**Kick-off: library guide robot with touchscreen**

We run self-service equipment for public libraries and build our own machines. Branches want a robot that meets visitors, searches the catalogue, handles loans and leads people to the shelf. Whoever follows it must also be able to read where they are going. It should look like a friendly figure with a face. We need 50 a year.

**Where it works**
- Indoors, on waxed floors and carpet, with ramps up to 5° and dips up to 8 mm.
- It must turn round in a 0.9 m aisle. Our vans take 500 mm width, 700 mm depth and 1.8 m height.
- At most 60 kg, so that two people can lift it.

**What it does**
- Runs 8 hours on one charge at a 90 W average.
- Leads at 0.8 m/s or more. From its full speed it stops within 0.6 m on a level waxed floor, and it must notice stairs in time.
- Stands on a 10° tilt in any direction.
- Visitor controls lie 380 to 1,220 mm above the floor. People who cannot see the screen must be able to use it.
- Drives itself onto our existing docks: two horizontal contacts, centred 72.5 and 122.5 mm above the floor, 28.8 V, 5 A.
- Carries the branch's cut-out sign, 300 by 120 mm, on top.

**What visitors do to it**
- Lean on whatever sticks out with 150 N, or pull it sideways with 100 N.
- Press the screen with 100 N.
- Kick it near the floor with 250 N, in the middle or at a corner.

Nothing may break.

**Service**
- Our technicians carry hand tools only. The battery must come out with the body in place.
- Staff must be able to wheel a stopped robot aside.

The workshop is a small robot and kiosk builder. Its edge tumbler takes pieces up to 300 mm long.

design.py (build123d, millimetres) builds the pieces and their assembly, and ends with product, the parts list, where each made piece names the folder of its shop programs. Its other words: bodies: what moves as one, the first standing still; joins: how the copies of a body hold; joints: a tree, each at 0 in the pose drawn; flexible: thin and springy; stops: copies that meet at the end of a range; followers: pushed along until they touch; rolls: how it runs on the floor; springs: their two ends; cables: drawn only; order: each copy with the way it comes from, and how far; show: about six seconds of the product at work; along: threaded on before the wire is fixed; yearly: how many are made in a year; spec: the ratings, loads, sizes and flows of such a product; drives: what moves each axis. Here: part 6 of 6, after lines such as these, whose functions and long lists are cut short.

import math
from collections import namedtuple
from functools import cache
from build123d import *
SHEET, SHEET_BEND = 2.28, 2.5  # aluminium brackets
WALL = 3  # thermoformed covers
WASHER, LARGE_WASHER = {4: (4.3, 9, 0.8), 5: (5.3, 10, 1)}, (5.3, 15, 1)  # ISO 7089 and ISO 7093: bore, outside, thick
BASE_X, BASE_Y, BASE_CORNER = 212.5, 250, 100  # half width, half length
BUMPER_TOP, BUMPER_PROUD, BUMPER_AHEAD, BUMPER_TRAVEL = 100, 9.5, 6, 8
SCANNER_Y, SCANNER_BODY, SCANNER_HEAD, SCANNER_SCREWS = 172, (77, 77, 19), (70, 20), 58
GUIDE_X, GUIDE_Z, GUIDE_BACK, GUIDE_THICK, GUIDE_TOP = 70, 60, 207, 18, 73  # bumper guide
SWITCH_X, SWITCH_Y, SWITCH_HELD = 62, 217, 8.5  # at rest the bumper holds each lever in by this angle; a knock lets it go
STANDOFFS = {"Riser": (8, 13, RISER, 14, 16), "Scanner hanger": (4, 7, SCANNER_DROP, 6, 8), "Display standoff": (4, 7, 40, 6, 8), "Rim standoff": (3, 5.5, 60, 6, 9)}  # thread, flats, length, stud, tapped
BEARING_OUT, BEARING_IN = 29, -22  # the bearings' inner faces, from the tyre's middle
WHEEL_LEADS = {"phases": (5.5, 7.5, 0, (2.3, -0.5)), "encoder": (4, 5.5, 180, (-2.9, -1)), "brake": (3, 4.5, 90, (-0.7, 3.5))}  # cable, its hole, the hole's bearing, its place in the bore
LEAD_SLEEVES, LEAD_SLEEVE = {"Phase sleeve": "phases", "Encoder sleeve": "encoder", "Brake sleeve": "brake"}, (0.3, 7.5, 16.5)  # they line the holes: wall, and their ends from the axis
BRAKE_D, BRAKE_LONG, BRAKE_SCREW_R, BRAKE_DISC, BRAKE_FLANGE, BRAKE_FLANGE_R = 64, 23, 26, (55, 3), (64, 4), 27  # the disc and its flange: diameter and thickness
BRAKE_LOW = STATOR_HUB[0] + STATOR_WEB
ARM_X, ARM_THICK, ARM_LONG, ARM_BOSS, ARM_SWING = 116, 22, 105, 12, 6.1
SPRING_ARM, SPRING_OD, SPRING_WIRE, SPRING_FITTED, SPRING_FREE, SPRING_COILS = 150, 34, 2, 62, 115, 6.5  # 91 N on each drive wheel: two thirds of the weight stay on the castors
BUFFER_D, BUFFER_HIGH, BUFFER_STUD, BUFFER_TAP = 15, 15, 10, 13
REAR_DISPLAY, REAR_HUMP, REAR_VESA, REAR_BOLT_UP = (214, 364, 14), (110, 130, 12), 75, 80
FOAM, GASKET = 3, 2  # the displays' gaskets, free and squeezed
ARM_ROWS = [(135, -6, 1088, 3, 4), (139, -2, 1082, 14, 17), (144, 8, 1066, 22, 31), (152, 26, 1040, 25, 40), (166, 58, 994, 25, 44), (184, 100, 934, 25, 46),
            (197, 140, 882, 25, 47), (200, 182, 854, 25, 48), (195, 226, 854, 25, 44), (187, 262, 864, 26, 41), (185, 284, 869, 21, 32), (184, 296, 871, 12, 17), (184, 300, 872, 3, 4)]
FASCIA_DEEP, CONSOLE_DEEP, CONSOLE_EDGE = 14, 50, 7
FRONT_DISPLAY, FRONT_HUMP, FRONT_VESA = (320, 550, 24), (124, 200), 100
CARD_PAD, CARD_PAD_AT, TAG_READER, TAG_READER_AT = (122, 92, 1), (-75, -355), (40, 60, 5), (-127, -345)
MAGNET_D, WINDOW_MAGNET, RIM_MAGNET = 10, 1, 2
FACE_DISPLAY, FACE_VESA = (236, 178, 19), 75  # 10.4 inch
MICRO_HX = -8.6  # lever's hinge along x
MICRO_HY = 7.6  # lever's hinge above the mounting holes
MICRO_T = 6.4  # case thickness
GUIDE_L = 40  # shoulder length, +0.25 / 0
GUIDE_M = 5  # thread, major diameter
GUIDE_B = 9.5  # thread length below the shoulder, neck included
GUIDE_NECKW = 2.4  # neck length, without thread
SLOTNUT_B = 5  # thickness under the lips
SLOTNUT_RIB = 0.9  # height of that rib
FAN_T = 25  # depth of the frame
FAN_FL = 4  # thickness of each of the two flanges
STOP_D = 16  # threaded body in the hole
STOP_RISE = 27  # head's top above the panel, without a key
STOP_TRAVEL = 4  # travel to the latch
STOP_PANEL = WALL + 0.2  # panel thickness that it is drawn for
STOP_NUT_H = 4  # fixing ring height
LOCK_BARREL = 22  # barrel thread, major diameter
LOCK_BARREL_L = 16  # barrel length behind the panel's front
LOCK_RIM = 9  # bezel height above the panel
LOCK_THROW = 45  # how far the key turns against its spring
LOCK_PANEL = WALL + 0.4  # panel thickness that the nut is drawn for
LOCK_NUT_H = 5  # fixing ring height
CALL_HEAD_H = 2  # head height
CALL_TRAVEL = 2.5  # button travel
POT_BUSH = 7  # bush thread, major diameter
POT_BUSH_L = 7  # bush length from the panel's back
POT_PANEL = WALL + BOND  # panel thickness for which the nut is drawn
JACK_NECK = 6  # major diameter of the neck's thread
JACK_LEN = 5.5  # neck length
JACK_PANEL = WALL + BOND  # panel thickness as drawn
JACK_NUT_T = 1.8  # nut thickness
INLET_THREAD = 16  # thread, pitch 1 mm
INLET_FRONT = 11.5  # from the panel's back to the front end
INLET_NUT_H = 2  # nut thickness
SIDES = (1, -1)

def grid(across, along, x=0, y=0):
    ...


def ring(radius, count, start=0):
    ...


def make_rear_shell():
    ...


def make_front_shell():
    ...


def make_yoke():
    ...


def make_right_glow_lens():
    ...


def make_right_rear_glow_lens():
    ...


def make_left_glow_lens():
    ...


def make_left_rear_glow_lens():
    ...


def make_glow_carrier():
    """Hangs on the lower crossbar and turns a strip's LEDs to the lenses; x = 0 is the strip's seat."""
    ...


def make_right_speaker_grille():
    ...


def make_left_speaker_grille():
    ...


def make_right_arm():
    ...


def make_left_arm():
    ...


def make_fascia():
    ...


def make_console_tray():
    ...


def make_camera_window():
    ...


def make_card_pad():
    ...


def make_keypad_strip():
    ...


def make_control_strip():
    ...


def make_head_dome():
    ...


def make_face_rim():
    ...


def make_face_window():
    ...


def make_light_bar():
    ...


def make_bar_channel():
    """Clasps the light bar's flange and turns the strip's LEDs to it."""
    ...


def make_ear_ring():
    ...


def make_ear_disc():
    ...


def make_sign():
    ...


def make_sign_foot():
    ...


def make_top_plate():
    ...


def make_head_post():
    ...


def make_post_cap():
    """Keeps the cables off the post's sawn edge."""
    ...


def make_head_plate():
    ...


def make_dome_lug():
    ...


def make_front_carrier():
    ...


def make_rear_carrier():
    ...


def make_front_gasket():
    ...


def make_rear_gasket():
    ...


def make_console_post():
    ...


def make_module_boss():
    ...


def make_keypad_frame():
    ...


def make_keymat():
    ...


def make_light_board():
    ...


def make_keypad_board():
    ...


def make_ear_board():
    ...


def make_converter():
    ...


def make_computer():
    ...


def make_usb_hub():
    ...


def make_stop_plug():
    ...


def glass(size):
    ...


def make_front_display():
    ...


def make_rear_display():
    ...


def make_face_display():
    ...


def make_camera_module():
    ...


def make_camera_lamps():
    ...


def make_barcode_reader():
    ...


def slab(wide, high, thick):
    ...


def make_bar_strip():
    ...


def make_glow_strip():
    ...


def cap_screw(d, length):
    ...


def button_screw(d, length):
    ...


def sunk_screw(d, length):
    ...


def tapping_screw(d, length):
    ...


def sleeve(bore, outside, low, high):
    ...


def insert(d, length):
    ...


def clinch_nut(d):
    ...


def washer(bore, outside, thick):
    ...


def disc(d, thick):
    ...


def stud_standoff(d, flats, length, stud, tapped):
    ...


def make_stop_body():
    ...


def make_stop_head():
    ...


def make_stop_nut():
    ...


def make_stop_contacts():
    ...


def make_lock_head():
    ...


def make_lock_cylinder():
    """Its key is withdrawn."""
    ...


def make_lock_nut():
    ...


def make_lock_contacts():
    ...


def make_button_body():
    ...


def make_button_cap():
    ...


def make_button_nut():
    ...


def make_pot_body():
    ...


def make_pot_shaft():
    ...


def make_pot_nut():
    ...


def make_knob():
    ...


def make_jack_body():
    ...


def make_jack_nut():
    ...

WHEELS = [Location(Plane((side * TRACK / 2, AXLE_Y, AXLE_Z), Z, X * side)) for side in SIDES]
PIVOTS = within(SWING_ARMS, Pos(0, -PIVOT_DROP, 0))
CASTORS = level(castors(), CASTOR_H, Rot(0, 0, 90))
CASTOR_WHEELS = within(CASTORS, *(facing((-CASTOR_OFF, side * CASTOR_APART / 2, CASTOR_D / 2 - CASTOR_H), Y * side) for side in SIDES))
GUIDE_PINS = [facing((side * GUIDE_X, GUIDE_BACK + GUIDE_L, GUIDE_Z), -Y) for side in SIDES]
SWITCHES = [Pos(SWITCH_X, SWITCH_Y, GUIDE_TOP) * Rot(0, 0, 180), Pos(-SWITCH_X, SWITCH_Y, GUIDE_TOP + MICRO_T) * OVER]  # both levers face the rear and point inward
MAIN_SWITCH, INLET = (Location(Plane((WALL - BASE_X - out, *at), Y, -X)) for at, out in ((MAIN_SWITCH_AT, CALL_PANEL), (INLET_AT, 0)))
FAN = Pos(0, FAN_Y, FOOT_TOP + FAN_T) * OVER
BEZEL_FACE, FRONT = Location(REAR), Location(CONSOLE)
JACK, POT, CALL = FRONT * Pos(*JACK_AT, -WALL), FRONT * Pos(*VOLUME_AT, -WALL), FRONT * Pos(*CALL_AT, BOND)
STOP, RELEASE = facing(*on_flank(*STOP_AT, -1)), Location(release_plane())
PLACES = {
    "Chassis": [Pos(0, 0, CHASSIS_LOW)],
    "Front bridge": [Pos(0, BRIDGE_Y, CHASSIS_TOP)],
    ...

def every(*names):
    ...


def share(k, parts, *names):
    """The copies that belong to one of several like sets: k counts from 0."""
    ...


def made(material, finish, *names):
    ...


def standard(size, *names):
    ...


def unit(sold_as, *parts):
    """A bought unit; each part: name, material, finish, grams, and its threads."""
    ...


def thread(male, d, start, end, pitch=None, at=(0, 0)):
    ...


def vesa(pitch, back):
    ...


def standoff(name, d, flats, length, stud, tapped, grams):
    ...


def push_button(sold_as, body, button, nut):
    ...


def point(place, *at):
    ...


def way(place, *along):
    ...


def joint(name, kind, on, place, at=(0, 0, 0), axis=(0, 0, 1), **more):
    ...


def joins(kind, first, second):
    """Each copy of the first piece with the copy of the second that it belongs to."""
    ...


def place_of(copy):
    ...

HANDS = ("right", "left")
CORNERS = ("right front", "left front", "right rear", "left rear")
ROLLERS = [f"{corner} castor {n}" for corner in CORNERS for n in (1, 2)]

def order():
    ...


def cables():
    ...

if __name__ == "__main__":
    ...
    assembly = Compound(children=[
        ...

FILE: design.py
        *[at * sleeve(4.2, 7, 0, FAN_T - 2 * FAN_FL) for at in PLACES["Fan spacer"]],  # Fan spacer
        *[at * cap_screw(4, 30) for at in PLACES["Fan screw"]],  # Fan screw
        PLACES["Computer"][0] * make_computer(),  # Computer-1
        *[at * button_screw(4, 8) for at in PLACES["Computer screw"]],  # Computer screw
        *[at * clinch_nut(4) for at in PLACES["Computer nut"]],  # Computer nut
        PLACES["Converter 5 V"][0] * make_converter(),  # Converter 5 V-1
        *[at * button_screw(4, 8) for at in PLACES["Converter screw"]],  # Converter screw
        *[at * clinch_nut(4) for at in PLACES["Converter nut"]],  # Converter nut
        PLACES["Light board"][0] * make_light_board(),  # Light board-1
        PLACES["Top plate"][0] * make_top_plate(),  # Top plate-1
        PLACES["Head post"][0] * make_head_post(),  # Head post-1
        PLACES["Post cap"][0] * make_post_cap(),  # Post cap-1
        PLACES["Rear display"][0] * make_rear_display(),  # Rear display-1
        PLACES["Rear glass"][0] * glass(REAR_DISPLAY),  # Rear glass-1
        PLACES["Rear gasket"][0] * make_rear_gasket(),  # Rear gasket-1
        PLACES["Rear carrier"][0] * make_rear_carrier(),  # Rear carrier-1
        *[at * clinch_nut(5) for at in PLACES["Rear clinch nut"]],  # Rear clinch nut
        *[at * button_screw(4, 8) for at in PLACES["Rear VESA screw"]],  # Rear VESA screw
        *[at * button_screw(5, 8) for at in PLACES["Rear carrier screw"]],  # Rear carrier screw
        PLACES["Rear shell"][0] * make_rear_shell(),  # Rear shell-1
        PLACES["Front shell"][0] * make_front_shell(),  # Front shell-1
        PLACES["Yoke"][0] * make_yoke(),  # Yoke-1
        PLACES["Right glow lens"][0] * make_right_glow_lens(),  # Right glow lens-1
        PLACES["Left glow lens"][0] * make_left_glow_lens(),  # Left glow lens-1
        PLACES["Right rear glow lens"][0] * make_right_rear_glow_lens(),  # Right rear glow lens-1
        PLACES["Left rear glow lens"][0] * make_left_rear_glow_lens(),  # Left rear glow lens-1
        *[at * make_glow_carrier() for at in PLACES["Glow carrier"]],  # Glow carrier
        *[at * tapping_screw(2.9, 13) for at in PLACES["Glow carrier screw"]],  # Glow carrier screw
        *[at * sunk_screw(3, 10) for at in PLACES["Shell screw"]],  # Shell screw
        *[at * make_glow_strip() for at in PLACES["Glow strip"]],  # Glow strip
        PLACES["Right speaker grille"][0] * make_right_speaker_grille(),  # Right speaker grille-1
        PLACES["Left speaker grille"][0] * make_left_speaker_grille(),  # Left speaker grille-1
        PLACES["Stop button body"][0] * make_stop_body(),  # Stop button body-1
        PLACES["Stop button head"][0] * make_stop_head(),  # Stop button head-1
        PLACES["Stop button nut"][0] * make_stop_nut(),  # Stop button nut-1
        PLACES["Stop button contacts"][0] * make_stop_contacts(),  # Stop button contacts-1
        PLACES["Release switch"][0] * make_lock_head(),  # Release switch-1
        PLACES["Release switch lock"][0] * make_lock_cylinder(),  # Release switch lock-1
        PLACES["Release switch nut"][0] * make_lock_nut(),  # Release switch nut-1
        PLACES["Release switch contacts"][0] * make_lock_contacts(),  # Release switch contacts-1
        PLACES["Stop plug"][0] * make_stop_plug(),  # Stop plug-1
        PLACES["Right arm"][0] * make_right_arm(),  # Right arm-1
        PLACES["Left arm"][0] * make_left_arm(),  # Left arm-1
        *[at * insert(5, 10) for at in PLACES["Arm insert"]],  # Arm insert
        *[at * washer(*LARGE_WASHER) for at in PLACES["Arm washer"]],  # Arm washer
        *[at * button_screw(5, 12) for at in PLACES["Arm screw"]],  # Arm screw
        *[at * washer(*WASHER[5]) for at in PLACES["Hand washer"]],  # Hand washer
        *[at * cap_screw(5, 14) for at in PLACES["Hand screw"]],  # Hand screw
        PLACES["Console tray"][0] * make_console_tray(),  # Console tray-1
        PLACES["Fascia"][0] * make_fascia(),  # Fascia-1
        PLACES["Touchscreen"][0] * make_front_display(),  # Touchscreen-1
        PLACES["Touchscreen glass"][0] * glass(FRONT_DISPLAY),  # Touchscreen glass-1
        PLACES["Front gasket"][0] * make_front_gasket(),  # Front gasket-1
        PLACES["Front carrier"][0] * make_front_carrier(),  # Front carrier-1
        PLACES["USB hub"][0] * make_usb_hub(),  # USB hub-1
        *[at * clinch_nut(5) for at in PLACES["Front clinch nut"]],  # Front clinch nut
        *[at * button_screw(4, 8) for at in PLACES["Front VESA screw"]],  # Front VESA screw
        *[at * washer(*LARGE_WASHER) for at in PLACES["Console washer"]],  # Console washer
        *[at * button_screw(5, 12) for at in PLACES["Console screw"]],  # Console screw
        *[at * cap_screw(5, 14) for at in PLACES["Console bolt"]],  # Console bolt
        *[at * make_console_post() for at in PLACES["Console post"]],  # Console post
        *[at * insert(3, 6) for at in PLACES["Post insert"]],  # Post insert
        *[at * sunk_screw(3, 10) for at in PLACES["Tray screw"]],  # Tray screw
        PLACES["Camera window"][0] * make_camera_window(),  # Camera window-1
        PLACES["Camera module"][0] * make_camera_module(),  # Camera module-1
        PLACES["Camera lamps"][0] * make_camera_lamps(),  # Camera lamps-1
        PLACES["Barcode reader"][0] * make_barcode_reader(),  # Barcode reader-1
        *[at * make_module_boss() for at in PLACES["Module boss"]],  # Module boss
        *[at * tapping_screw(2.9, 9.5) for at in PLACES["Module screw"]],  # Module screw
        PLACES["Card pad"][0] * make_card_pad(),  # Card pad-1
        PLACES["Keypad strip"][0] * make_keypad_strip(),  # Keypad strip-1
        PLACES["Control strip"][0] * make_control_strip(),  # Control strip-1
        PLACES["Tag reader"][0] * slab(*TAG_READER),  # Tag reader-1
        PLACES["Keypad frame"][0] * make_keypad_frame(),  # Keypad frame-1
        PLACES["Keymat"][0] * make_keymat(),  # Keymat-1
        PLACES["Keypad board"][0] * make_keypad_board(),  # Keypad board-1
        *[at * tapping_screw(2.9, 9.5) for at in PLACES["Keypad screw"]],  # Keypad screw
        PLACES["Earphone socket"][0] * make_jack_body(),  # Earphone socket-1
        PLACES["Earphone socket nut"][0] * make_jack_nut(),  # Earphone socket nut-1
        PLACES["Volume pot"][0] * make_pot_body(),  # Volume pot-1
        PLACES["Volume pot shaft"][0] * make_pot_shaft(),  # Volume pot shaft-1
        PLACES["Volume pot nut"][0] * make_pot_nut(),  # Volume pot nut-1
        PLACES["Volume knob"][0] * make_knob(),  # Volume knob-1
        PLACES["Call switch"][0] * make_button_body(),  # Call switch-1
        PLACES["Call button"][0] * make_button_cap(),  # Call button-1
        PLACES["Call switch nut"][0] * make_button_nut(),  # Call switch nut-1
        PLACES["Head plate"][0] * make_head_plate(),  # Head plate-1
        *[at * washer(*WASHER[4]) for at in PLACES["Head plate washer"]],  # Head plate washer
        *[at * button_screw(4, 8) for at in PLACES["Head plate screw"]],  # Head plate screw
        PLACES["Face display"][0] * make_face_display(),  # Face display-1
        PLACES["Face display glass"][0] * glass(FACE_DISPLAY),  # Face display glass-1
        *[at * stud_standoff(*STANDOFFS["Display standoff"]) for at in PLACES["Display standoff"]],  # Display standoff
        *[at * button_screw(4, 8) for at in PLACES["Face VESA screw"]],  # Face VESA screw
        *[at * clinch_nut(3) for at in PLACES["Head plate nut"]],  # Head plate nut
        *[at * stud_standoff(*STANDOFFS["Rim standoff"]) for at in PLACES["Rim standoff"]],  # Rim standoff
        *[at * sunk_screw(3, 10) for at in PLACES["Rim screw"]],  # Rim screw
        PLACES["Head dome"][0] * make_head_dome(),  # Head dome-1
        PLACES["Face rim"][0] * make_face_rim(),  # Face rim-1
        PLACES["Light bar"][0] * make_light_bar(),  # Light bar-1
        PLACES["Face window"][0] * make_face_window(),  # Face window-1
        *[at * disc(MAGNET_D, WINDOW_MAGNET) for at in PLACES["Window magnet"]],  # Window magnet
        *[at * disc(MAGNET_D, RIM_MAGNET) for at in PLACES["Rim magnet"]],  # Rim magnet
        *[at * make_dome_lug() for at in PLACES["Dome lug"]],  # Dome lug
        *[at * insert(4, 8) for at in PLACES["Lug insert"]],  # Lug insert
        *[at * button_screw(4, 10) for at in PLACES["Lug screw"]],  # Lug screw
        PLACES["Bar strip"][0] * make_bar_strip(),  # Bar strip-1
        PLACES["Bar channel"][0] * make_bar_channel(),  # Bar channel-1
        *[at * make_ear_ring() for at in PLACES["Ear ring"]],  # Ear ring
        *[at * make_ear_disc() for at in PLACES["Ear disc"]],  # Ear disc
        *[at * make_ear_board() for at in PLACES["Ear board"]],  # Ear board
        *[at * tapping_screw(2.9, 9.5) for at in PLACES["Ear screw"]],  # Ear screw
        *[at * make_sign_foot() for at in PLACES["Sign foot"]],  # Sign foot
        PLACES["Sign"][0] * make_sign(),  # Sign-1
    ])

product = {
    "name": "Library guide robot",
    "yearly": 50,
    "pieces": {
        **made("ABS", "white paint", "Rear shell", "Front shell", "Console tray", "Head dome", "Face rim", "Right cover", "Left cover", "Front cover", "Bumper"),
        **made("ABS", "black plastic", "Fascia"),
        **made("PA12", "white paint", "Yoke", "Right arm", "Left arm", "Ear disc"),
        **made("PA12", "black paint", "Sensor fascia", "Right speaker grille", "Left speaker grille", "Insulator"),
        **made("PA12", "#1b1c33 paint", "Sign foot"),
        **made("PA12", "light grey plastic", "Cover block", "Seam block", "Dome lug", "Right speaker box", "Left speaker box", "Bumper guide", "Bumper bar", "Console post", "Module boss", "Keypad frame", "Post cap",
               "Nose socket", "Glow carrier", "Bar channel"),
        **made("resin", "#5aa0ff plastic", "Light bar", "Ear ring", "Right corner lens", "Left corner lens"),
        **made("resin", "#9a6cf0 plastic", "Right glow lens", "Left glow lens", "Right rear glow lens", "Left rear glow lens"),
        **made("acrylic", "black plastic", "Face window", "Camera window", "Card pad", "Keypad strip", "Control strip"),  # the face window is smoked: dark, and the display shines through
        **made("acrylic", "#262747 plastic", "Sign"),
        **made("foam", "black foam", "Front gasket", "Rear gasket", "Battery pad", "Battery liner"),
        **made("silicone", "dark grey rubber", "Keymat"),
        **made("mild steel S235", "dark grey paint", "Chassis", "Front bridge", "Rear bridge"),
        **made("mild steel S235", "zinc steel", "Axle cap"),
        **made("steel C45", "blackened steel", "Axle", "Pivot pin"),
        **made("aluminium 5052-H32", "white paint", "Deck", "Rear panel"),
        **made("aluminium 5052-H32", "aluminium", "Battery clamp", "Scanner shelf", "Foot plate", "Right side frame", "Left side frame", "Lower crossbar", "Middle crossbar", "Upper crossbar", "Head plate",
               "Front carrier", "Rear carrier", "Rating plate"),
        **made("aluminium 6061-T6", "aluminium", "Wheel drum", "Hub cover", "Pillar", "Swing arm", "Clevis", "Top plate", "Head post", "Battery rail"),
        **made("aluminium 6063-T6", "aluminium", "Upright"),
        **made("acetal (POM)", "black plastic", "Spring seat", "Spring post"),
        **made("brass C360", "nickel", "Charging contact"),
        **made("spring steel", "spring steel", "Wheel spring", "Bumper spring"),
        **made("FR4", "green", "Power board", "Sensor board", "Light board", "Keypad board", "Ear board"),

        **unit("frameless outer-rotor stator 93 x 66 x 28, 24 V 100 W, 4 N m, with Hall sensors and encoder reader", ("Stator", "electrical steel", "dark grey steel", 880), ("Winding", "copper", "copper", 110),
               ("Encoder reader", "FR4", "black plastic", 4)),
        **unit("frameless outer rotor 104 x 94 x 28, 20 poles", ("Magnet ring", "steel and NdFeB", "nickel", 330)),
        **unit("magnetic encoder ring 56 x 40, 1024 pulses", ("Encoder ring", "hard ferrite", "black ferrite", 9)),
        **unit("spring-applied servo brake 64 x 23, 4 N m, 24 V 9 W to release, with flanged hub", ("Brake", "steel", "zinc steel", 350, *(thread(False, 3, BRAKE_LOW, BRAKE_LOW + 8, at=at) for at in ring(BRAKE_SCREW_R, 4, 45))),
               ("Brake rotor", "steel", "blackened steel", 110, *(thread(False, 4, BEARING_OUT, BEARING_OUT - BRAKE_FLANGE[1], at=at) for at in ring(BRAKE_FLANGE_R, 4)))),
        **unit("solid rubber tyre band 140 x 120 x 44, non-marking", ("Tyre", "rubber", "dark grey rubber", 200)),
        **{piece: {"bought": f"silicone sleeve {WHEEL_LEADS[name][1]} x {LEAD_SLEEVE[0]}", "material": "silicone", "finish": "white rubber", "grams": 0.06} for piece, name in LEAD_SLEEVES.items()},
        **unit("parallel key DIN6885 A 6 x 6 x 14, steel C45", ("Stator key", "steel C45", "bright steel", 3.6)),
        "Stator circlip": {"bought": "shaft circlip DIN 471 20 x 1.2, groove 19 x 1.3", "material": "spring steel", "finish": "blackened spring steel", "grams": 1.3, "flexible": True},
        **unit("round spacer 7 x 4.2 x 17, aluminium", ("Fan spacer", "aluminium", "aluminium", 1.1)),
        **unit("flanged plain bush 10 x 12 x 10, flange 18, plastic", ("Arm bush", "filled pa6 with solid lubricant", "dark grey plastic", 0.7)),
        **unit("rubber buffer 15 x 15, stud M4 x 10", *((name, "rubber", "black rubber", 5, thread(True, 4, 0, -BUFFER_STUD)) for name in ("Droop buffer", "Bump buffer"))),
        **unit("twin-wheel swivel castor for mobile robots, top plate 60 x 60, 2 x 50 x 17 rubber, trail 12, 60 kg", ("Castor plate", "zinc steel", "zinc steel", 86), ("Castor fork", "zinc steel", "zinc steel", 150),
               ("Castor wheel", "rubber", "grey", 32)),
        **unit("LiFePO4 battery pack 25.6 V 30 Ah with protection board, thermistor and charge gauge on RS-485", ("Battery", "ABS", "dark blue plastic", 6800)),
        **unit("two-channel brushless motor driver 24 V, 2 x 15 A, CAN, stop and forward-limit inputs, brake output", ("Motor driver", "aluminium", "black anodised aluminium", 380)),
        **unit("navigation computer with inertial unit 12 V 10 W", ("Navigator", "aluminium", "black anodised aluminium", 260)),
        **unit("DC converter 24 V to 12 V 10 A, 120 W", ("Converter 12 V", "aluminium", "aluminium", 240)),
        **unit("DC converter 24 V to 5 V 6 A, 30 W", ("Converter 5 V", "aluminium", "aluminium", 200)),
        **unit("fanless computer 12 V 20 W, three video outputs, amplifier, line output and radio", ("Computer", "aluminium", "black anodised aluminium", 900)),
        **unit("laser scanner 360 degrees, 25 m, 5 V 2 W", ("Laser scanner", "PC", "black plastic", 190, *(thread(False, 3, 0, 6, at=at) for at in grid(SCANNER_SCREWS, SCANNER_SCREWS)))),
        **unit("depth camera USB 5 V 1.5 W", ("Depth camera", "aluminium", "black plastic", 55)),
        **unit("ultrasonic sensor 16 mm, 5 V 0.1 W, in a snap-in rubber sleeve", ("Sonar", "rubber", "black rubber", 8)),
        **unit("infrared drop sensor M8 x 1, 5 V 0.1 W", ("Drop sensor", "nickel brass", "nickel", 12, thread(True, 8, 0, -5, 1))),
        **unit("time-of-flight distance sensor 8 mm, 1.2 m, 100 Hz, 5 V 0.1 W, in a snap-in rubber sleeve", ("Cliff sensor", "rubber", "black rubber", 4)),
        **unit("USB hub, five ports, fed by USB-C, 5 V 0.3 W, self-adhesive", ("USB hub", "ABS", "black plastic", 40)),
        **unit("wire-to-wire plug and socket, 5 pins, keyed and latched, in a self-adhesive holder", ("Stop plug", "pa6", "white plastic", 6)),
        **unit("open-frame touch monitor 23.8 inch, 12 V 18 W, VESA 100", ("Touchscreen", "steel", "dark grey steel", 3200, *vesa(FRONT_VESA, CONSOLE_DEEP - 2 * WALL - GASKET - SHEET)), ("Touchscreen glass", "glass", "#202a33 plastic", 880)),
        **unit("open-frame monitor 15.6 inch, 12 V 7 W, VESA 75", ("Rear display", "steel", "dark grey steel", 950, *vesa(REAR_VESA, REAR_DISPLAY[2] + REAR_HUMP[2])), ("Rear glass", "glass", "#15171c plastic", 390)),
        **unit("open-frame monitor 10.4 inch, 12 V 5 W, VESA 75", ("Face display", "steel", "dark grey steel", 420, *vesa(FACE_VESA, FACE_DISPLAY[2])), ("Face display glass", "glass", "#15171c plastic", 210)),
        **unit("two-lens camera with microphones and fill lights, USB 5 V 1.5 W", ("Camera module", "PC", "black plastic", 40), ("Camera lamps", "PC", "white plastic", 0.6)),
        **unit("barcode reader module, USB 5 V 1 W", ("Barcode reader", "PC", "light grey plastic", 70)),
        **unit("card and tag reader 13.56 MHz, USB 5 V 1 W", ("Tag reader", "FR4", "blue plastic", 14)),
        **unit("LED strip 280 x 10, blue, 5 V 1.5 W, self-adhesive", ("Bar strip", "silicone", "white plastic", 8)),
        **unit("LED strip 250 x 10, violet, 5 V 1.2 W, self-adhesive", ("Glow strip", "silicone", "white plastic", 7)),
        **unit("side-emitting LED module 24 x 10, blue, 5 V 0.3 W, self-adhesive", ("Corner lamp", "PC", "white plastic", 2)),
        **unit("full-range loudspeaker 52 x 52 x 32, 4 ohm, 5 W", ("Speaker frame", "zinc steel", "zinc steel", 67), ("Speaker magnet", "hard ferrite", "black ferrite", 37), ("Speaker cone", "paper", "black paper", 1.4),
               ("Speaker terminals", "tinned brass on fibre board", "tin", 0.4)),
        **unit("axial fan 80 x 80 x 25, 12 V 2 W, 64 m3/h", ("Fan frame", "pbt, glass-filled", "black plastic", 43.5), ("Fan rotor", "pbt, glass-filled", "dark grey plastic", 30), ("Fan leads", "copper wire in pvc", "red plastic", 0.2)),
        **unit("subminiature microswitch with lever, 20 x 10, 5 A, solder", ("Bumper switch", "pbt", "black plastic", 1.3), ("Switch lever", "stainless steel 301", "stainless steel", 0.15), ("Switch terminals", "brass", "silver-plated", 0.3)),
        **unit("emergency stop button 16 mm, 30 mm head, twist release, 2 NC, on a 3 mm wall", ("Stop button body", "pa6", "black plastic", 5, thread(True, STOP_D, -9.5, -0.5, 1)), ("Stop button head", "pa6", "red plastic", 6),
               ("Stop button nut", "pa6", "grey plastic", 1.5, thread(False, STOP_D, -STOP_PANEL - STOP_NUT_H, -STOP_PANEL, 1)), ("Stop button contacts", "pa6", "grey plastic", 5)),
        **push_button("panel push button 19 mm, momentary, flush, 5 A, on a 3 mm wall", "Call switch", "Call button", "Call switch nut"),
        **push_button("panel push button 19 mm, latching, flush, 10 A, on a 3 mm wall", "Main switch", "Main switch button", "Main switch nut"),
        **unit("key switch 22 mm, spring return, key free at rest only, 1 NO + 1 NC, 24 V 3 A, on a 3 mm wall", ("Release switch", "pa6", "black plastic", 12, thread(True, LOCK_BARREL, -2, -LOCK_BARREL_L, 1.5)),
               ("Release switch lock", "zinc alloy", "chrome", 17), ("Release switch nut", "pa6", "black plastic", 2.5, thread(False, LOCK_BARREL, -LOCK_PANEL, -LOCK_PANEL - LOCK_NUT_H, 1.5)),
               ("Release switch contacts", "pa6", "grey plastic", 31)),
        **unit("rotary potentiometer 16 mm, 10k linear, D shaft 20, M7, on a 3 mm wall", ("Volume pot", "zinc steel", "zinc steel", 6.5, thread(True, POT_BUSH, 1, POT_BUSH_L, 0.75)), ("Volume pot shaft", "aluminium", "aluminium", 1.6),
               ("Volume pot nut", "nickel brass", "nickel", 0.8, thread(False, POT_BUSH, POT_PANEL, POT_PANEL + 2.5, 0.75))),
        **unit("control knob for shaft 6 mm D, 20 x 16, silver", ("Volume knob", "abs", "aluminium", 3)),
        **unit("audio jack socket 3.5 mm, stereo, panel, long neck", ("Earphone socket", "pa6, glass-filled", "black plastic", 1.3, thread(True, JACK_NECK, 0, JACK_LEN, 0.5)),
               ("Earphone socket nut", "brass, nickel-plated", "nickel", 0.4, thread(False, JACK_NECK, JACK_PANEL, JACK_PANEL + JACK_NUT_T, 0.5))),
        **unit("GX16 panel socket, 3 pins, 125 V, 7 A, on a 3 mm wall", ("Charge socket", "zinc alloy", "nickel", 9.6, thread(True, INLET_THREAD, 0, INLET_FRONT, 1)), ("Charge socket insert", "phenolic", "black plastic", 1.2),
               ("Charge socket pins", "brass", "silver-plated", 0.9), ("Charge socket nut", "zinc alloy", "nickel", 1.4, thread(False, INLET_THREAD, WALL, WALL + INLET_NUT_H, 1))),
        **unit("nylon P-clip 13 mm, 12 wide, M5, black", ("Cable clip", "pa6", "black plastic", 1.4)),
        **unit("crimp ring terminal M4, blue, 1.5-2.5 mm2", ("Ring terminal", "copper", "tin", 0.74), ("Terminal sleeve", "pvc", "blue plastic", 0.09)),
        **unit("round spacer 6 x 4.3 x 10, brass", ("Contact spacer", "brass", "nickel", 1.2)),
        **unit("large washer ISO 7093 M5, 15 x 1, zinc steel", *((name, "mild steel", "zinc steel", 1.2) for name in ("Arm washer", "Console washer"))),
        **unit("push-in cable bush for a 20 mm hole, bore 15, rubber", ("Grommet", "rubber", "black rubber", 1.6)),
        **unit("T-slot nut for profile, slot 6, M5, drop-in with ball, steel", ("Slot nut", "mild steel", "zinc steel", 6.4, thread(False, 5, SLOTNUT_RIB, -SLOTNUT_B))),
        **unit("shoulder screw 6 x 40, M5, ISO 7379, 12.9", ("Shoulder screw", "alloy steel 12.9", "blackened steel", 12.6, thread(True, GUIDE_M, -GUIDE_NECKW, -GUIDE_B))),
        **standoff("Riser", *STANDOFFS["Riser"], 24),
        **standoff("Scanner hanger", *STANDOFFS["Scanner hanger"], 6),
        **standoff("Display standoff", *STANDOFFS["Display standoff"], 12),
        **standoff("Rim standoff", *STANDOFFS["Rim standoff"], 11),
        # Screws in metal threads carry a locking patch
        **standard("ISO7380 M3x6", "Board screw", "Insulator screw", "Scanner screw"),
        **standard("ISO7380 M3x12", "Brake screw"),
        **standard("ISO7380 M4x8", "Rotor screw", "Unit screw", "Rear clamp screw", "Head plate screw", "Computer screw", "Converter screw", "Hanger screw", "Panel screw", "Rear VESA screw", "Front VESA screw", "Face VESA screw"),
        **standard("ISO7380 M4x10", "Fascia screw", "Guide screw", "Cover screw", "Lug screw"),
        **standard("ISO7380 M4x12", "Hub screw", "Post screw", "Front clamp screw"),
        **standard("ISO4762 M4x16", "Seat screw", "Contact screw"),
        **standard("ISO4762 M4x30", "Fan screw"),
        **standard("ISO7380 M5x8", "Rear carrier screw", "Deck clip screw"),
        **standard("ISO4762 M5x10", "Frame screw", "Crossbar screw", "Upright clip screw"),
        **standard("ISO7380 M5x12", "Console screw", "Arm screw"),
        **standard("ISO4762 M5x14", "Console bolt", "Hand screw"),
        **standard("ISO7380 M5x16", "Clevis screw"),
        **standard("ISO2338 5x12", "Clevis dowel"),
        **standard("ISO7380 M6x16", "Castor screw"),
        **standard("ISO4762 M6x25", "Cap screw"),
        **standard("ISO7380 M8x16", "Pillar screw"),
        **standard("ISO4762 M8x20", "Foot screw", "Upright screw"),
        **standard("ISO10642 M3x10", "Shell screw", "Flank screw", "Tray screw", "Rim screw"),
        **standard("ISO10642 M4x10", "Rail screw"),
        **standard("TAPPING 2.2x13", "Switch screw"),
        **standard("TAPPING 2.9x9.5", "Depth camera screw", "Speaker screw", "Module screw", "Keypad screw", "Ear screw"),
        **standard("TAPPING 2.9x13", "Seam block screw", "Speaker box screw", "Glow carrier screw"),
        **standard("INSERT M3x4", "Insulator insert"),
        **standard("INSERT M3x6", "Seam insert", "Flank insert", "Post insert"),
        **standard("INSERT M4x8", "Fascia insert", "Guide insert", "Block insert", "Lug insert"),
        **standard("INSERT M5x10", "Bar insert", "Arm insert"),
        **standard("CLINCH M3", "Head plate nut"),
        **standard("CLINCH M4", "Deck nut", "Computer nut", "Converter nut"),
        **standard("CLINCH M5", "Rear clinch nut", "Front clinch nut", "Deck clip nut"),
        **standard("STUD M4x12", "Driver stud"),
        **standard("STANDOFF M3x10", "Board standoff"),
        **standard("ISO7089 M4", "Contact washer", "Head plate washer"),
        **standard("ISO7089 M5", "Hand washer"),
        **standard("MAGNET 10x1", "Window magnet"),
        **standard("MAGNET 10x2", "Rim magnet"),
        **standard("ISO10511 M4", "Driver nut"),
        **standard("ISO7040 M6", "Castor nut"),
        **standard("DIN6799 8", "Pin clip"),
        **standard("BEARING 6003", "Bearing inner ring", "Bearing outer ring"),
    },
    "bodies": {
        "frame": ["Chassis-1"],
        **{f"{hand} swing arm": share(k, 2, "Swing arm", "Arm bush", "Spring seat", "Seat screw", "Droop buffer", "Axle cap", "Cap screw", "Axle", "Stator key", "Stator circlip", "Stator", "Winding", "Encoder reader", "Bearing inner ring",
                                      "Brake", "Brake screw", *LEAD_SLEEVES) for k, hand in enumerate(HANDS)},
        **{f"{hand} wheel": share(k, 2, "Wheel drum", "Magnet ring", "Tyre", "Hub cover", "Hub screw", "Encoder ring", "Bearing outer ring", "Brake rotor", "Rotor screw") for k, hand in enumerate(HANDS)},
        **{f"{corner} swivel": share(k, 4, "Castor fork") for k, corner in enumerate(CORNERS)},
        **{roller: [copy] for roller, copy in zip(ROLLERS, every("Castor wheel"))},
        "bumper": every("Bumper", "Bumper bar", "Bar insert", "Shoulder screw"),
        **{f"{hand} bumper switch": share(k, 2, "Switch lever") for k, hand in enumerate(HANDS)},
        "stop button": every("Stop button head"),
        "main switch": every("Main switch button"),
        "release switch": every("Release switch lock"),
        "call button": every("Call button"),
        "volume": every("Volume pot shaft", "Volume knob"),
        "fan": every("Fan rotor"),
    },
    "joins": [
        *joins("press", "Clevis dowel", "Chassis"), *joins("press", every("Bearing outer ring")[::2], "Wheel drum"), *joins("press", every("Bearing outer ring")[1::2], "Hub cover"),
        *joins("glue", "Magnet ring", "Wheel drum"), *joins("glue", "Tyre", "Wheel drum"), *joins("glue", "Encoder ring", "Hub cover"), *joins("press", "Arm bush", "Swing arm"),
        *joins("snap", "Stator circlip", "Axle"), *(join for piece in LEAD_SLEEVES for join in joins("glue", piece, "Axle")),
        *joins("glue", "Battery pad", "Battery clamp"), *joins("snap", "Grommet", "Deck"), *joins("glue", "Corner lamp", "Deck"),
        *joins("glue", ["Sensor fascia", "Right corner lens", "Left corner lens"], "Front cover"), *joins("snap", ["Sonar", "Cliff sensor"], "Sensor fascia"),
        *joins("glue", "Bumper bar", "Bumper"), *joins("glue", "Battery liner", ["Battery rail", "Battery clamp"]), *joins("glue", "USB hub", "Console tray"), *joins("glue", "Stop plug", "Left side frame"),
        *joins("glue", "Rating plate", "Rear panel"),
        *joins("glue", "Rear gasket", "Rear glass"), *joins("glue", "Front gasket", "Touchscreen glass"), *joins("glue", "Post cap", "Head post"), *joins("press", "Volume knob", "Volume pot shaft"),
        *joins("glue", ["Yoke", "Right glow lens", "Left glow lens", "Right speaker grille", "Left speaker grille"], "Front shell"), *joins("glue", "Glow strip", "Glow carrier"),
        *joins("glue", ["Right rear glow lens", "Left rear glow lens"], "Rear shell"), *joins("glue", "Bar channel", "Light bar"),
        *joins("glue", ["Console post", "Module boss", "Keypad frame", "Camera window", "Card pad", "Keypad strip", "Control strip", "Tag reader"], "Fascia"),
        *joins("glue", ["Dome lug", "Light bar", "Ear ring", "Sign foot"], "Head dome"), *joins("glue", "Bar strip", "Bar channel"), *joins("glue", "Ear disc", "Ear ring"), *joins("glue", "Sign foot", "Sign"),
        *joins("glue", "Window magnet", "Face window"), *joins("glue", "Rim magnet", "Face rim"), *joins("magnet", "Window magnet", "Rim magnet"),
        *joins("crimp", "Charge socket insert", "Charge socket"), *joins("press", "Charge socket pins", "Charge socket insert"), *joins("glue", "Camera lamps", "Camera module"),  # as sold
        # Fillet welds: MAG, leg 4, along both edges of each bridge, TIG round the post
        *joins("weld", ["Front bridge", "Rear bridge"], "Chassis"), *joins("weld", "Head post", "Top plate"),
        # Knurled brass inserts are melted into the nylon, not pressed cold
        *joins("press", "Fascia insert", "Nose socket"), *joins("press", "Bar insert", "Bumper bar"), *joins("press", "Guide insert", "Bumper guide"), *joins("press", "Block insert", "Cover block"),
        *joins("press", "Flank insert", "Cover block"),
        *joins("press", "Insulator insert", "Insulator"), *joins("press", "Seam insert", every("Seam block") * 2), *joins("press", "Arm insert", ["Right arm", "Left arm"]),
        *joins("press", "Post insert", "Console post"), *joins("press", "Lug insert", "Dome lug"),
        # Self-clinching nuts, studs and standoffs hold by the sheet that flows into their groove, not by a fit
        *joins("press", "Driver stud", "Battery clamp-1"), *joins("press", "Board standoff", ["Battery clamp-2", "Left side frame", "Scanner shelf"]), *joins("press", ["Deck nut", "Deck clip nut"], "Deck"),
        *joins("press", "Computer nut", "Right side frame"), *joins("press", "Converter nut", "Left side frame"), *joins("press", "Head plate nut", "Head plate"),
        *joins("press", "Rear clinch nut", "Rear carrier"), *joins("press", "Front clinch nut", "Front carrier"),
    ],

    "joints": [
        *(joint(f"{hand} swing arm", "hinge", "frame", PIVOTS[k], (0, 0, ARM_THICK / 2), range=[-ARM_SWING, ARM_SWING]) for k, hand in enumerate(HANDS)),
        *(joint(f"{hand} wheel", "hinge", f"{hand} swing arm", WHEELS[k], axis=(0, 0, -SIDES[k])) for k, hand in enumerate(HANDS)),
        *(joint(f"{corner} swivel", "hinge", "frame", CASTORS[k]) for k, corner in enumerate(CORNERS)),
        *(joint(roller, "hinge", f"{CORNERS[k // 2]} swivel", CASTOR_WHEELS[k], axis=(0, 0, SIDES[k % 2])) for k, roller in enumerate(ROLLERS)),
        joint("bumper", "slide", "frame", GUIDE_PINS[0], range=[0, BUMPER_TRAVEL]),
        *(joint(f"{hand} bumper switch", "hinge", "frame", SWITCHES[k], (MICRO_HX, MICRO_HY, MICRO_T / 2), (0, 0, -1), range=[-SWITCH_HELD, 10.5 - SWITCH_HELD]) for k, hand in enumerate(HANDS)),
        # The springs and latches of the buttons and the key switch lie inside the units; the stop button is released by a twist that has no joint
        joint("stop button", "slide", "frame", STOP, (0, 0, STOP_RISE), (0, 0, -1), range=[0, STOP_TRAVEL]),
        joint("main switch", "slide", "frame", MAIN_SWITCH, (0, 0, CALL_HEAD_H), (0, 0, -1), range=[0, CALL_TRAVEL]),
        joint("release switch", "hinge", "frame", RELEASE, (0, 0, LOCK_RIM), (0, 0, -1), range=[0, LOCK_THROW]),
        joint("call button", "slide", "frame", CALL, (0, 0, CALL_HEAD_H), (0, 0, -1), range=[0, CALL_TRAVEL]),
        joint("volume", "hinge", "frame", POT, axis=(0, 0, -1), range=[-150, 150]),
        joint("fan", "hinge", "frame", FAN),
    ],
    # The motor driver caps the wheels at 655 degrees a second, 0.8 m/s; the motors could reach 816
    "drives": [{"joint": f"{hand} wheel", "by": share(k, 2, "Stator", "Magnet ring"), "rated": 4, "peak": 10, "speed": 655, "brake": True} for k, hand in enumerate(HANDS)],
    "stops": [
        *({"joint": f"{hand} swing arm", "at": ARM_SWING, "between": [f"Droop buffer-{k + 1}", "Chassis-1"]} for k, hand in enumerate(HANDS)),
        *({"joint": f"{hand} swing arm", "at": -ARM_SWING, "between": share(k, 2, "Spring seat", "Bump buffer")} for k, hand in enumerate(HANDS)),
        {"joint": "bumper", "at": 0, "between": ["Shoulder screw-1", "Bumper guide-1"]},
        *({"joint": "bumper", "at": BUMPER_TRAVEL, "between": ["Bumper bar-1", copy]} for copy in every("Bumper guide", "Front bridge")),
    ],
    "followers": [{"joint": f"{hand} bumper switch", "between": [f"Switch lever-{k + 1}", "Bumper bar-1"], "toward": -1} for k, hand in enumerate(HANDS)],
    "springs": [
        *({"copy": copy, "from": [f"{hand} swing arm", point(place_of(copy))], "to": ["frame", point(place_of(copy), 0, 0, SPRING_FITTED)]} for copy, hand in zip(every("Wheel spring"), HANDS)),
        *({"copy": copy, "from": ["bumper", point(place_of(copy))], "to": ["frame", point(place_of(copy), 0, 0, GUIDE_L - GUIDE_THICK)]} for copy in every("Bumper spring")),
    ],
    "rolls": {"along": [0, 1, 0], "wheels": [*([f"{hand} wheel", f"Tyre-{k + 1}"] for k, hand in enumerate(HANDS)), *([roller, copy] for roller, copy in zip(ROLLERS, every("Castor wheel")))]},
    # 25.6 V, 25 A fuse: battery to power board. Through the drive relay, 20 A peak, to the motor driver, and 10 A peak to each wheel.
    # Each wheel has three cables: phases, 3 x 0.75 mm2, and screened Hall and encoder wires, 9 x 0.08 mm2, to the driver; brake, 2 x 0.25 mm2, to the power board. Their plugs go on once they are through the axle.
    # 25.6 V, 7.5 A fuse, through the main switch: both converters, and the stop loop, which feeds the drive relay and, through the brake relay and a 2 A fuse, both brakes, 0.4 A each.
    # 28.8 V, 5 A: charging contacts or socket, each through its diode, then a 7.5 A and the 25 A fuse, to the battery. The diodes, and a resistor that drains their leakage, keep the bare contacts dead.
    # 12 V, 10 A: navigator and computer; the computer feeds the fan, the speakers, the three displays (video and supply in one lead) and the console's USB hub.
    # 5 V, 1.5 A from that hub: touch panel, camera, barcode reader, tag reader and keypad (with earphone, volume and call button).
    # A screened lead takes the computer's line output to the keypad's earphone amplifier. The keypad reports knob and earphone by USB: the knob sets both volumes, and an earphone mutes the speakers.
    # 5 V, 6 A: light board, for the light bar, ear boards, glow strips and corner lamps.
    # 5 V, 2 A from the navigator: scanner, depth cameras and sensor board, which has a plug for each sonar, cliff sensor, drop sensor and bumper switch. CAN links navigator and driver.
    # Stop button: one contact opens the stop loop, which takes the driver off the battery and closes the brakes; the other disables the driver. The driver's brake output closes them at rest and on a fault.
    # Release switch: staff hold its key against the spring to push the robot. One contact disables the driver; the other feeds the brakes from the stop loop, so that the stop button and the main switch
    # still close them.
    # Reserve: at 2% charge the navigator, through the sensor board and the status lead, has the power board drop both converters and the drive relay. They stay off until the battery is charged.
    # The stop loop stays live, so that the key can still free the brakes.
    # Ramps: they are marked on the navigator's map. It slows the robot to 0.2 m/s before it runs down one, and holds that speed until its inertial unit shows a level floor again.
    # Charging: the hand charger's plug bridges its third pin to minus, which opens the stop loop. Plug and dock voltage report to the sensor board; the battery reports charge, current and temperature
    # to the navigator, which finds the dock with the scanner.
    # The cliff sensors meet the floor 0.64 m ahead of the front castors and 25 mm outside the tyres; on a long echo, or none, the sensor board itself halts the driver.
    # The drop sensors guard turning, and reversing at 0.15 m/s.
    # The bumper holds its two switches closed; in series they feed the driver's forward-limit input, with no computer between. It guards feet, and its stroke covers a stop from 0.1 m/s.
    # The console overhangs it: scanner and depth cameras slow the robot, and the sensor board opens that input by itself when a sonar's echo comes from within 0.15 m of the console's lower edge.
    # The front shell comes away once the stop plug and its three leads at the computer are pulled, from behind; the rear shell carries no leads.
    "cables": cables(),
    "order": order(),
    "show": [
        {"light": True, "seconds": 0.5},
        {"move": {"call button": CALL_TRAVEL, "volume": 120}, "seconds": 0.6},
        {"move": {"call button": 0, "roll": 1200, "fan": 3600}, "seconds": 2.5},
        {"move": {"roll": 1200 + BUMPER_TRAVEL, "bumper": BUMPER_TRAVEL, "fan": 4320}, "seconds": 0.5},
        {"move": {"roll": 1120, "bumper": 0, "fan": 5760, **{f"{corner} swivel": 180 for corner in CORNERS}}, "seconds": 1},
        {"move": {"roll": 950, "fan": 7560}, "seconds": 1.2},
    ],
    "spec": {
        "size": [450, 600, None], "grams": 50000, "volts": 25.6, "watts": 90, "run_hours": 8,
        "loads": [  # a visitor who leans on a hand or pulls it aside, presses the console, or kicks the bumper in the middle or on a corner
            {"on": "Right arm-1", "newtons": 150, "way": [0, 0, -1], "at": list(ARM_ROWS[8][:3])},
            {"on": "Right arm-1", "newtons": 100, "way": [1, 0, 0], "at": list(ARM_ROWS[8][:3])},
            {"on": "Touchscreen glass-1", "newtons": 100, "way": way(FRONT, 0, 0, -1), "at": point(PLACES["Touchscreen glass"][0])},
            {"on": "Bumper-1", "newtons": 250, "way": [0, -1, 0], "at": [0, BASE_Y + BUMPER_AHEAD + BUMPER_PROUD, GUIDE_Z]},
            {"on": "Bumper-1", "newtons": 250, "way": [0, -1, 0], "at": [170, 248, GUIDE_Z]}],
    },
}
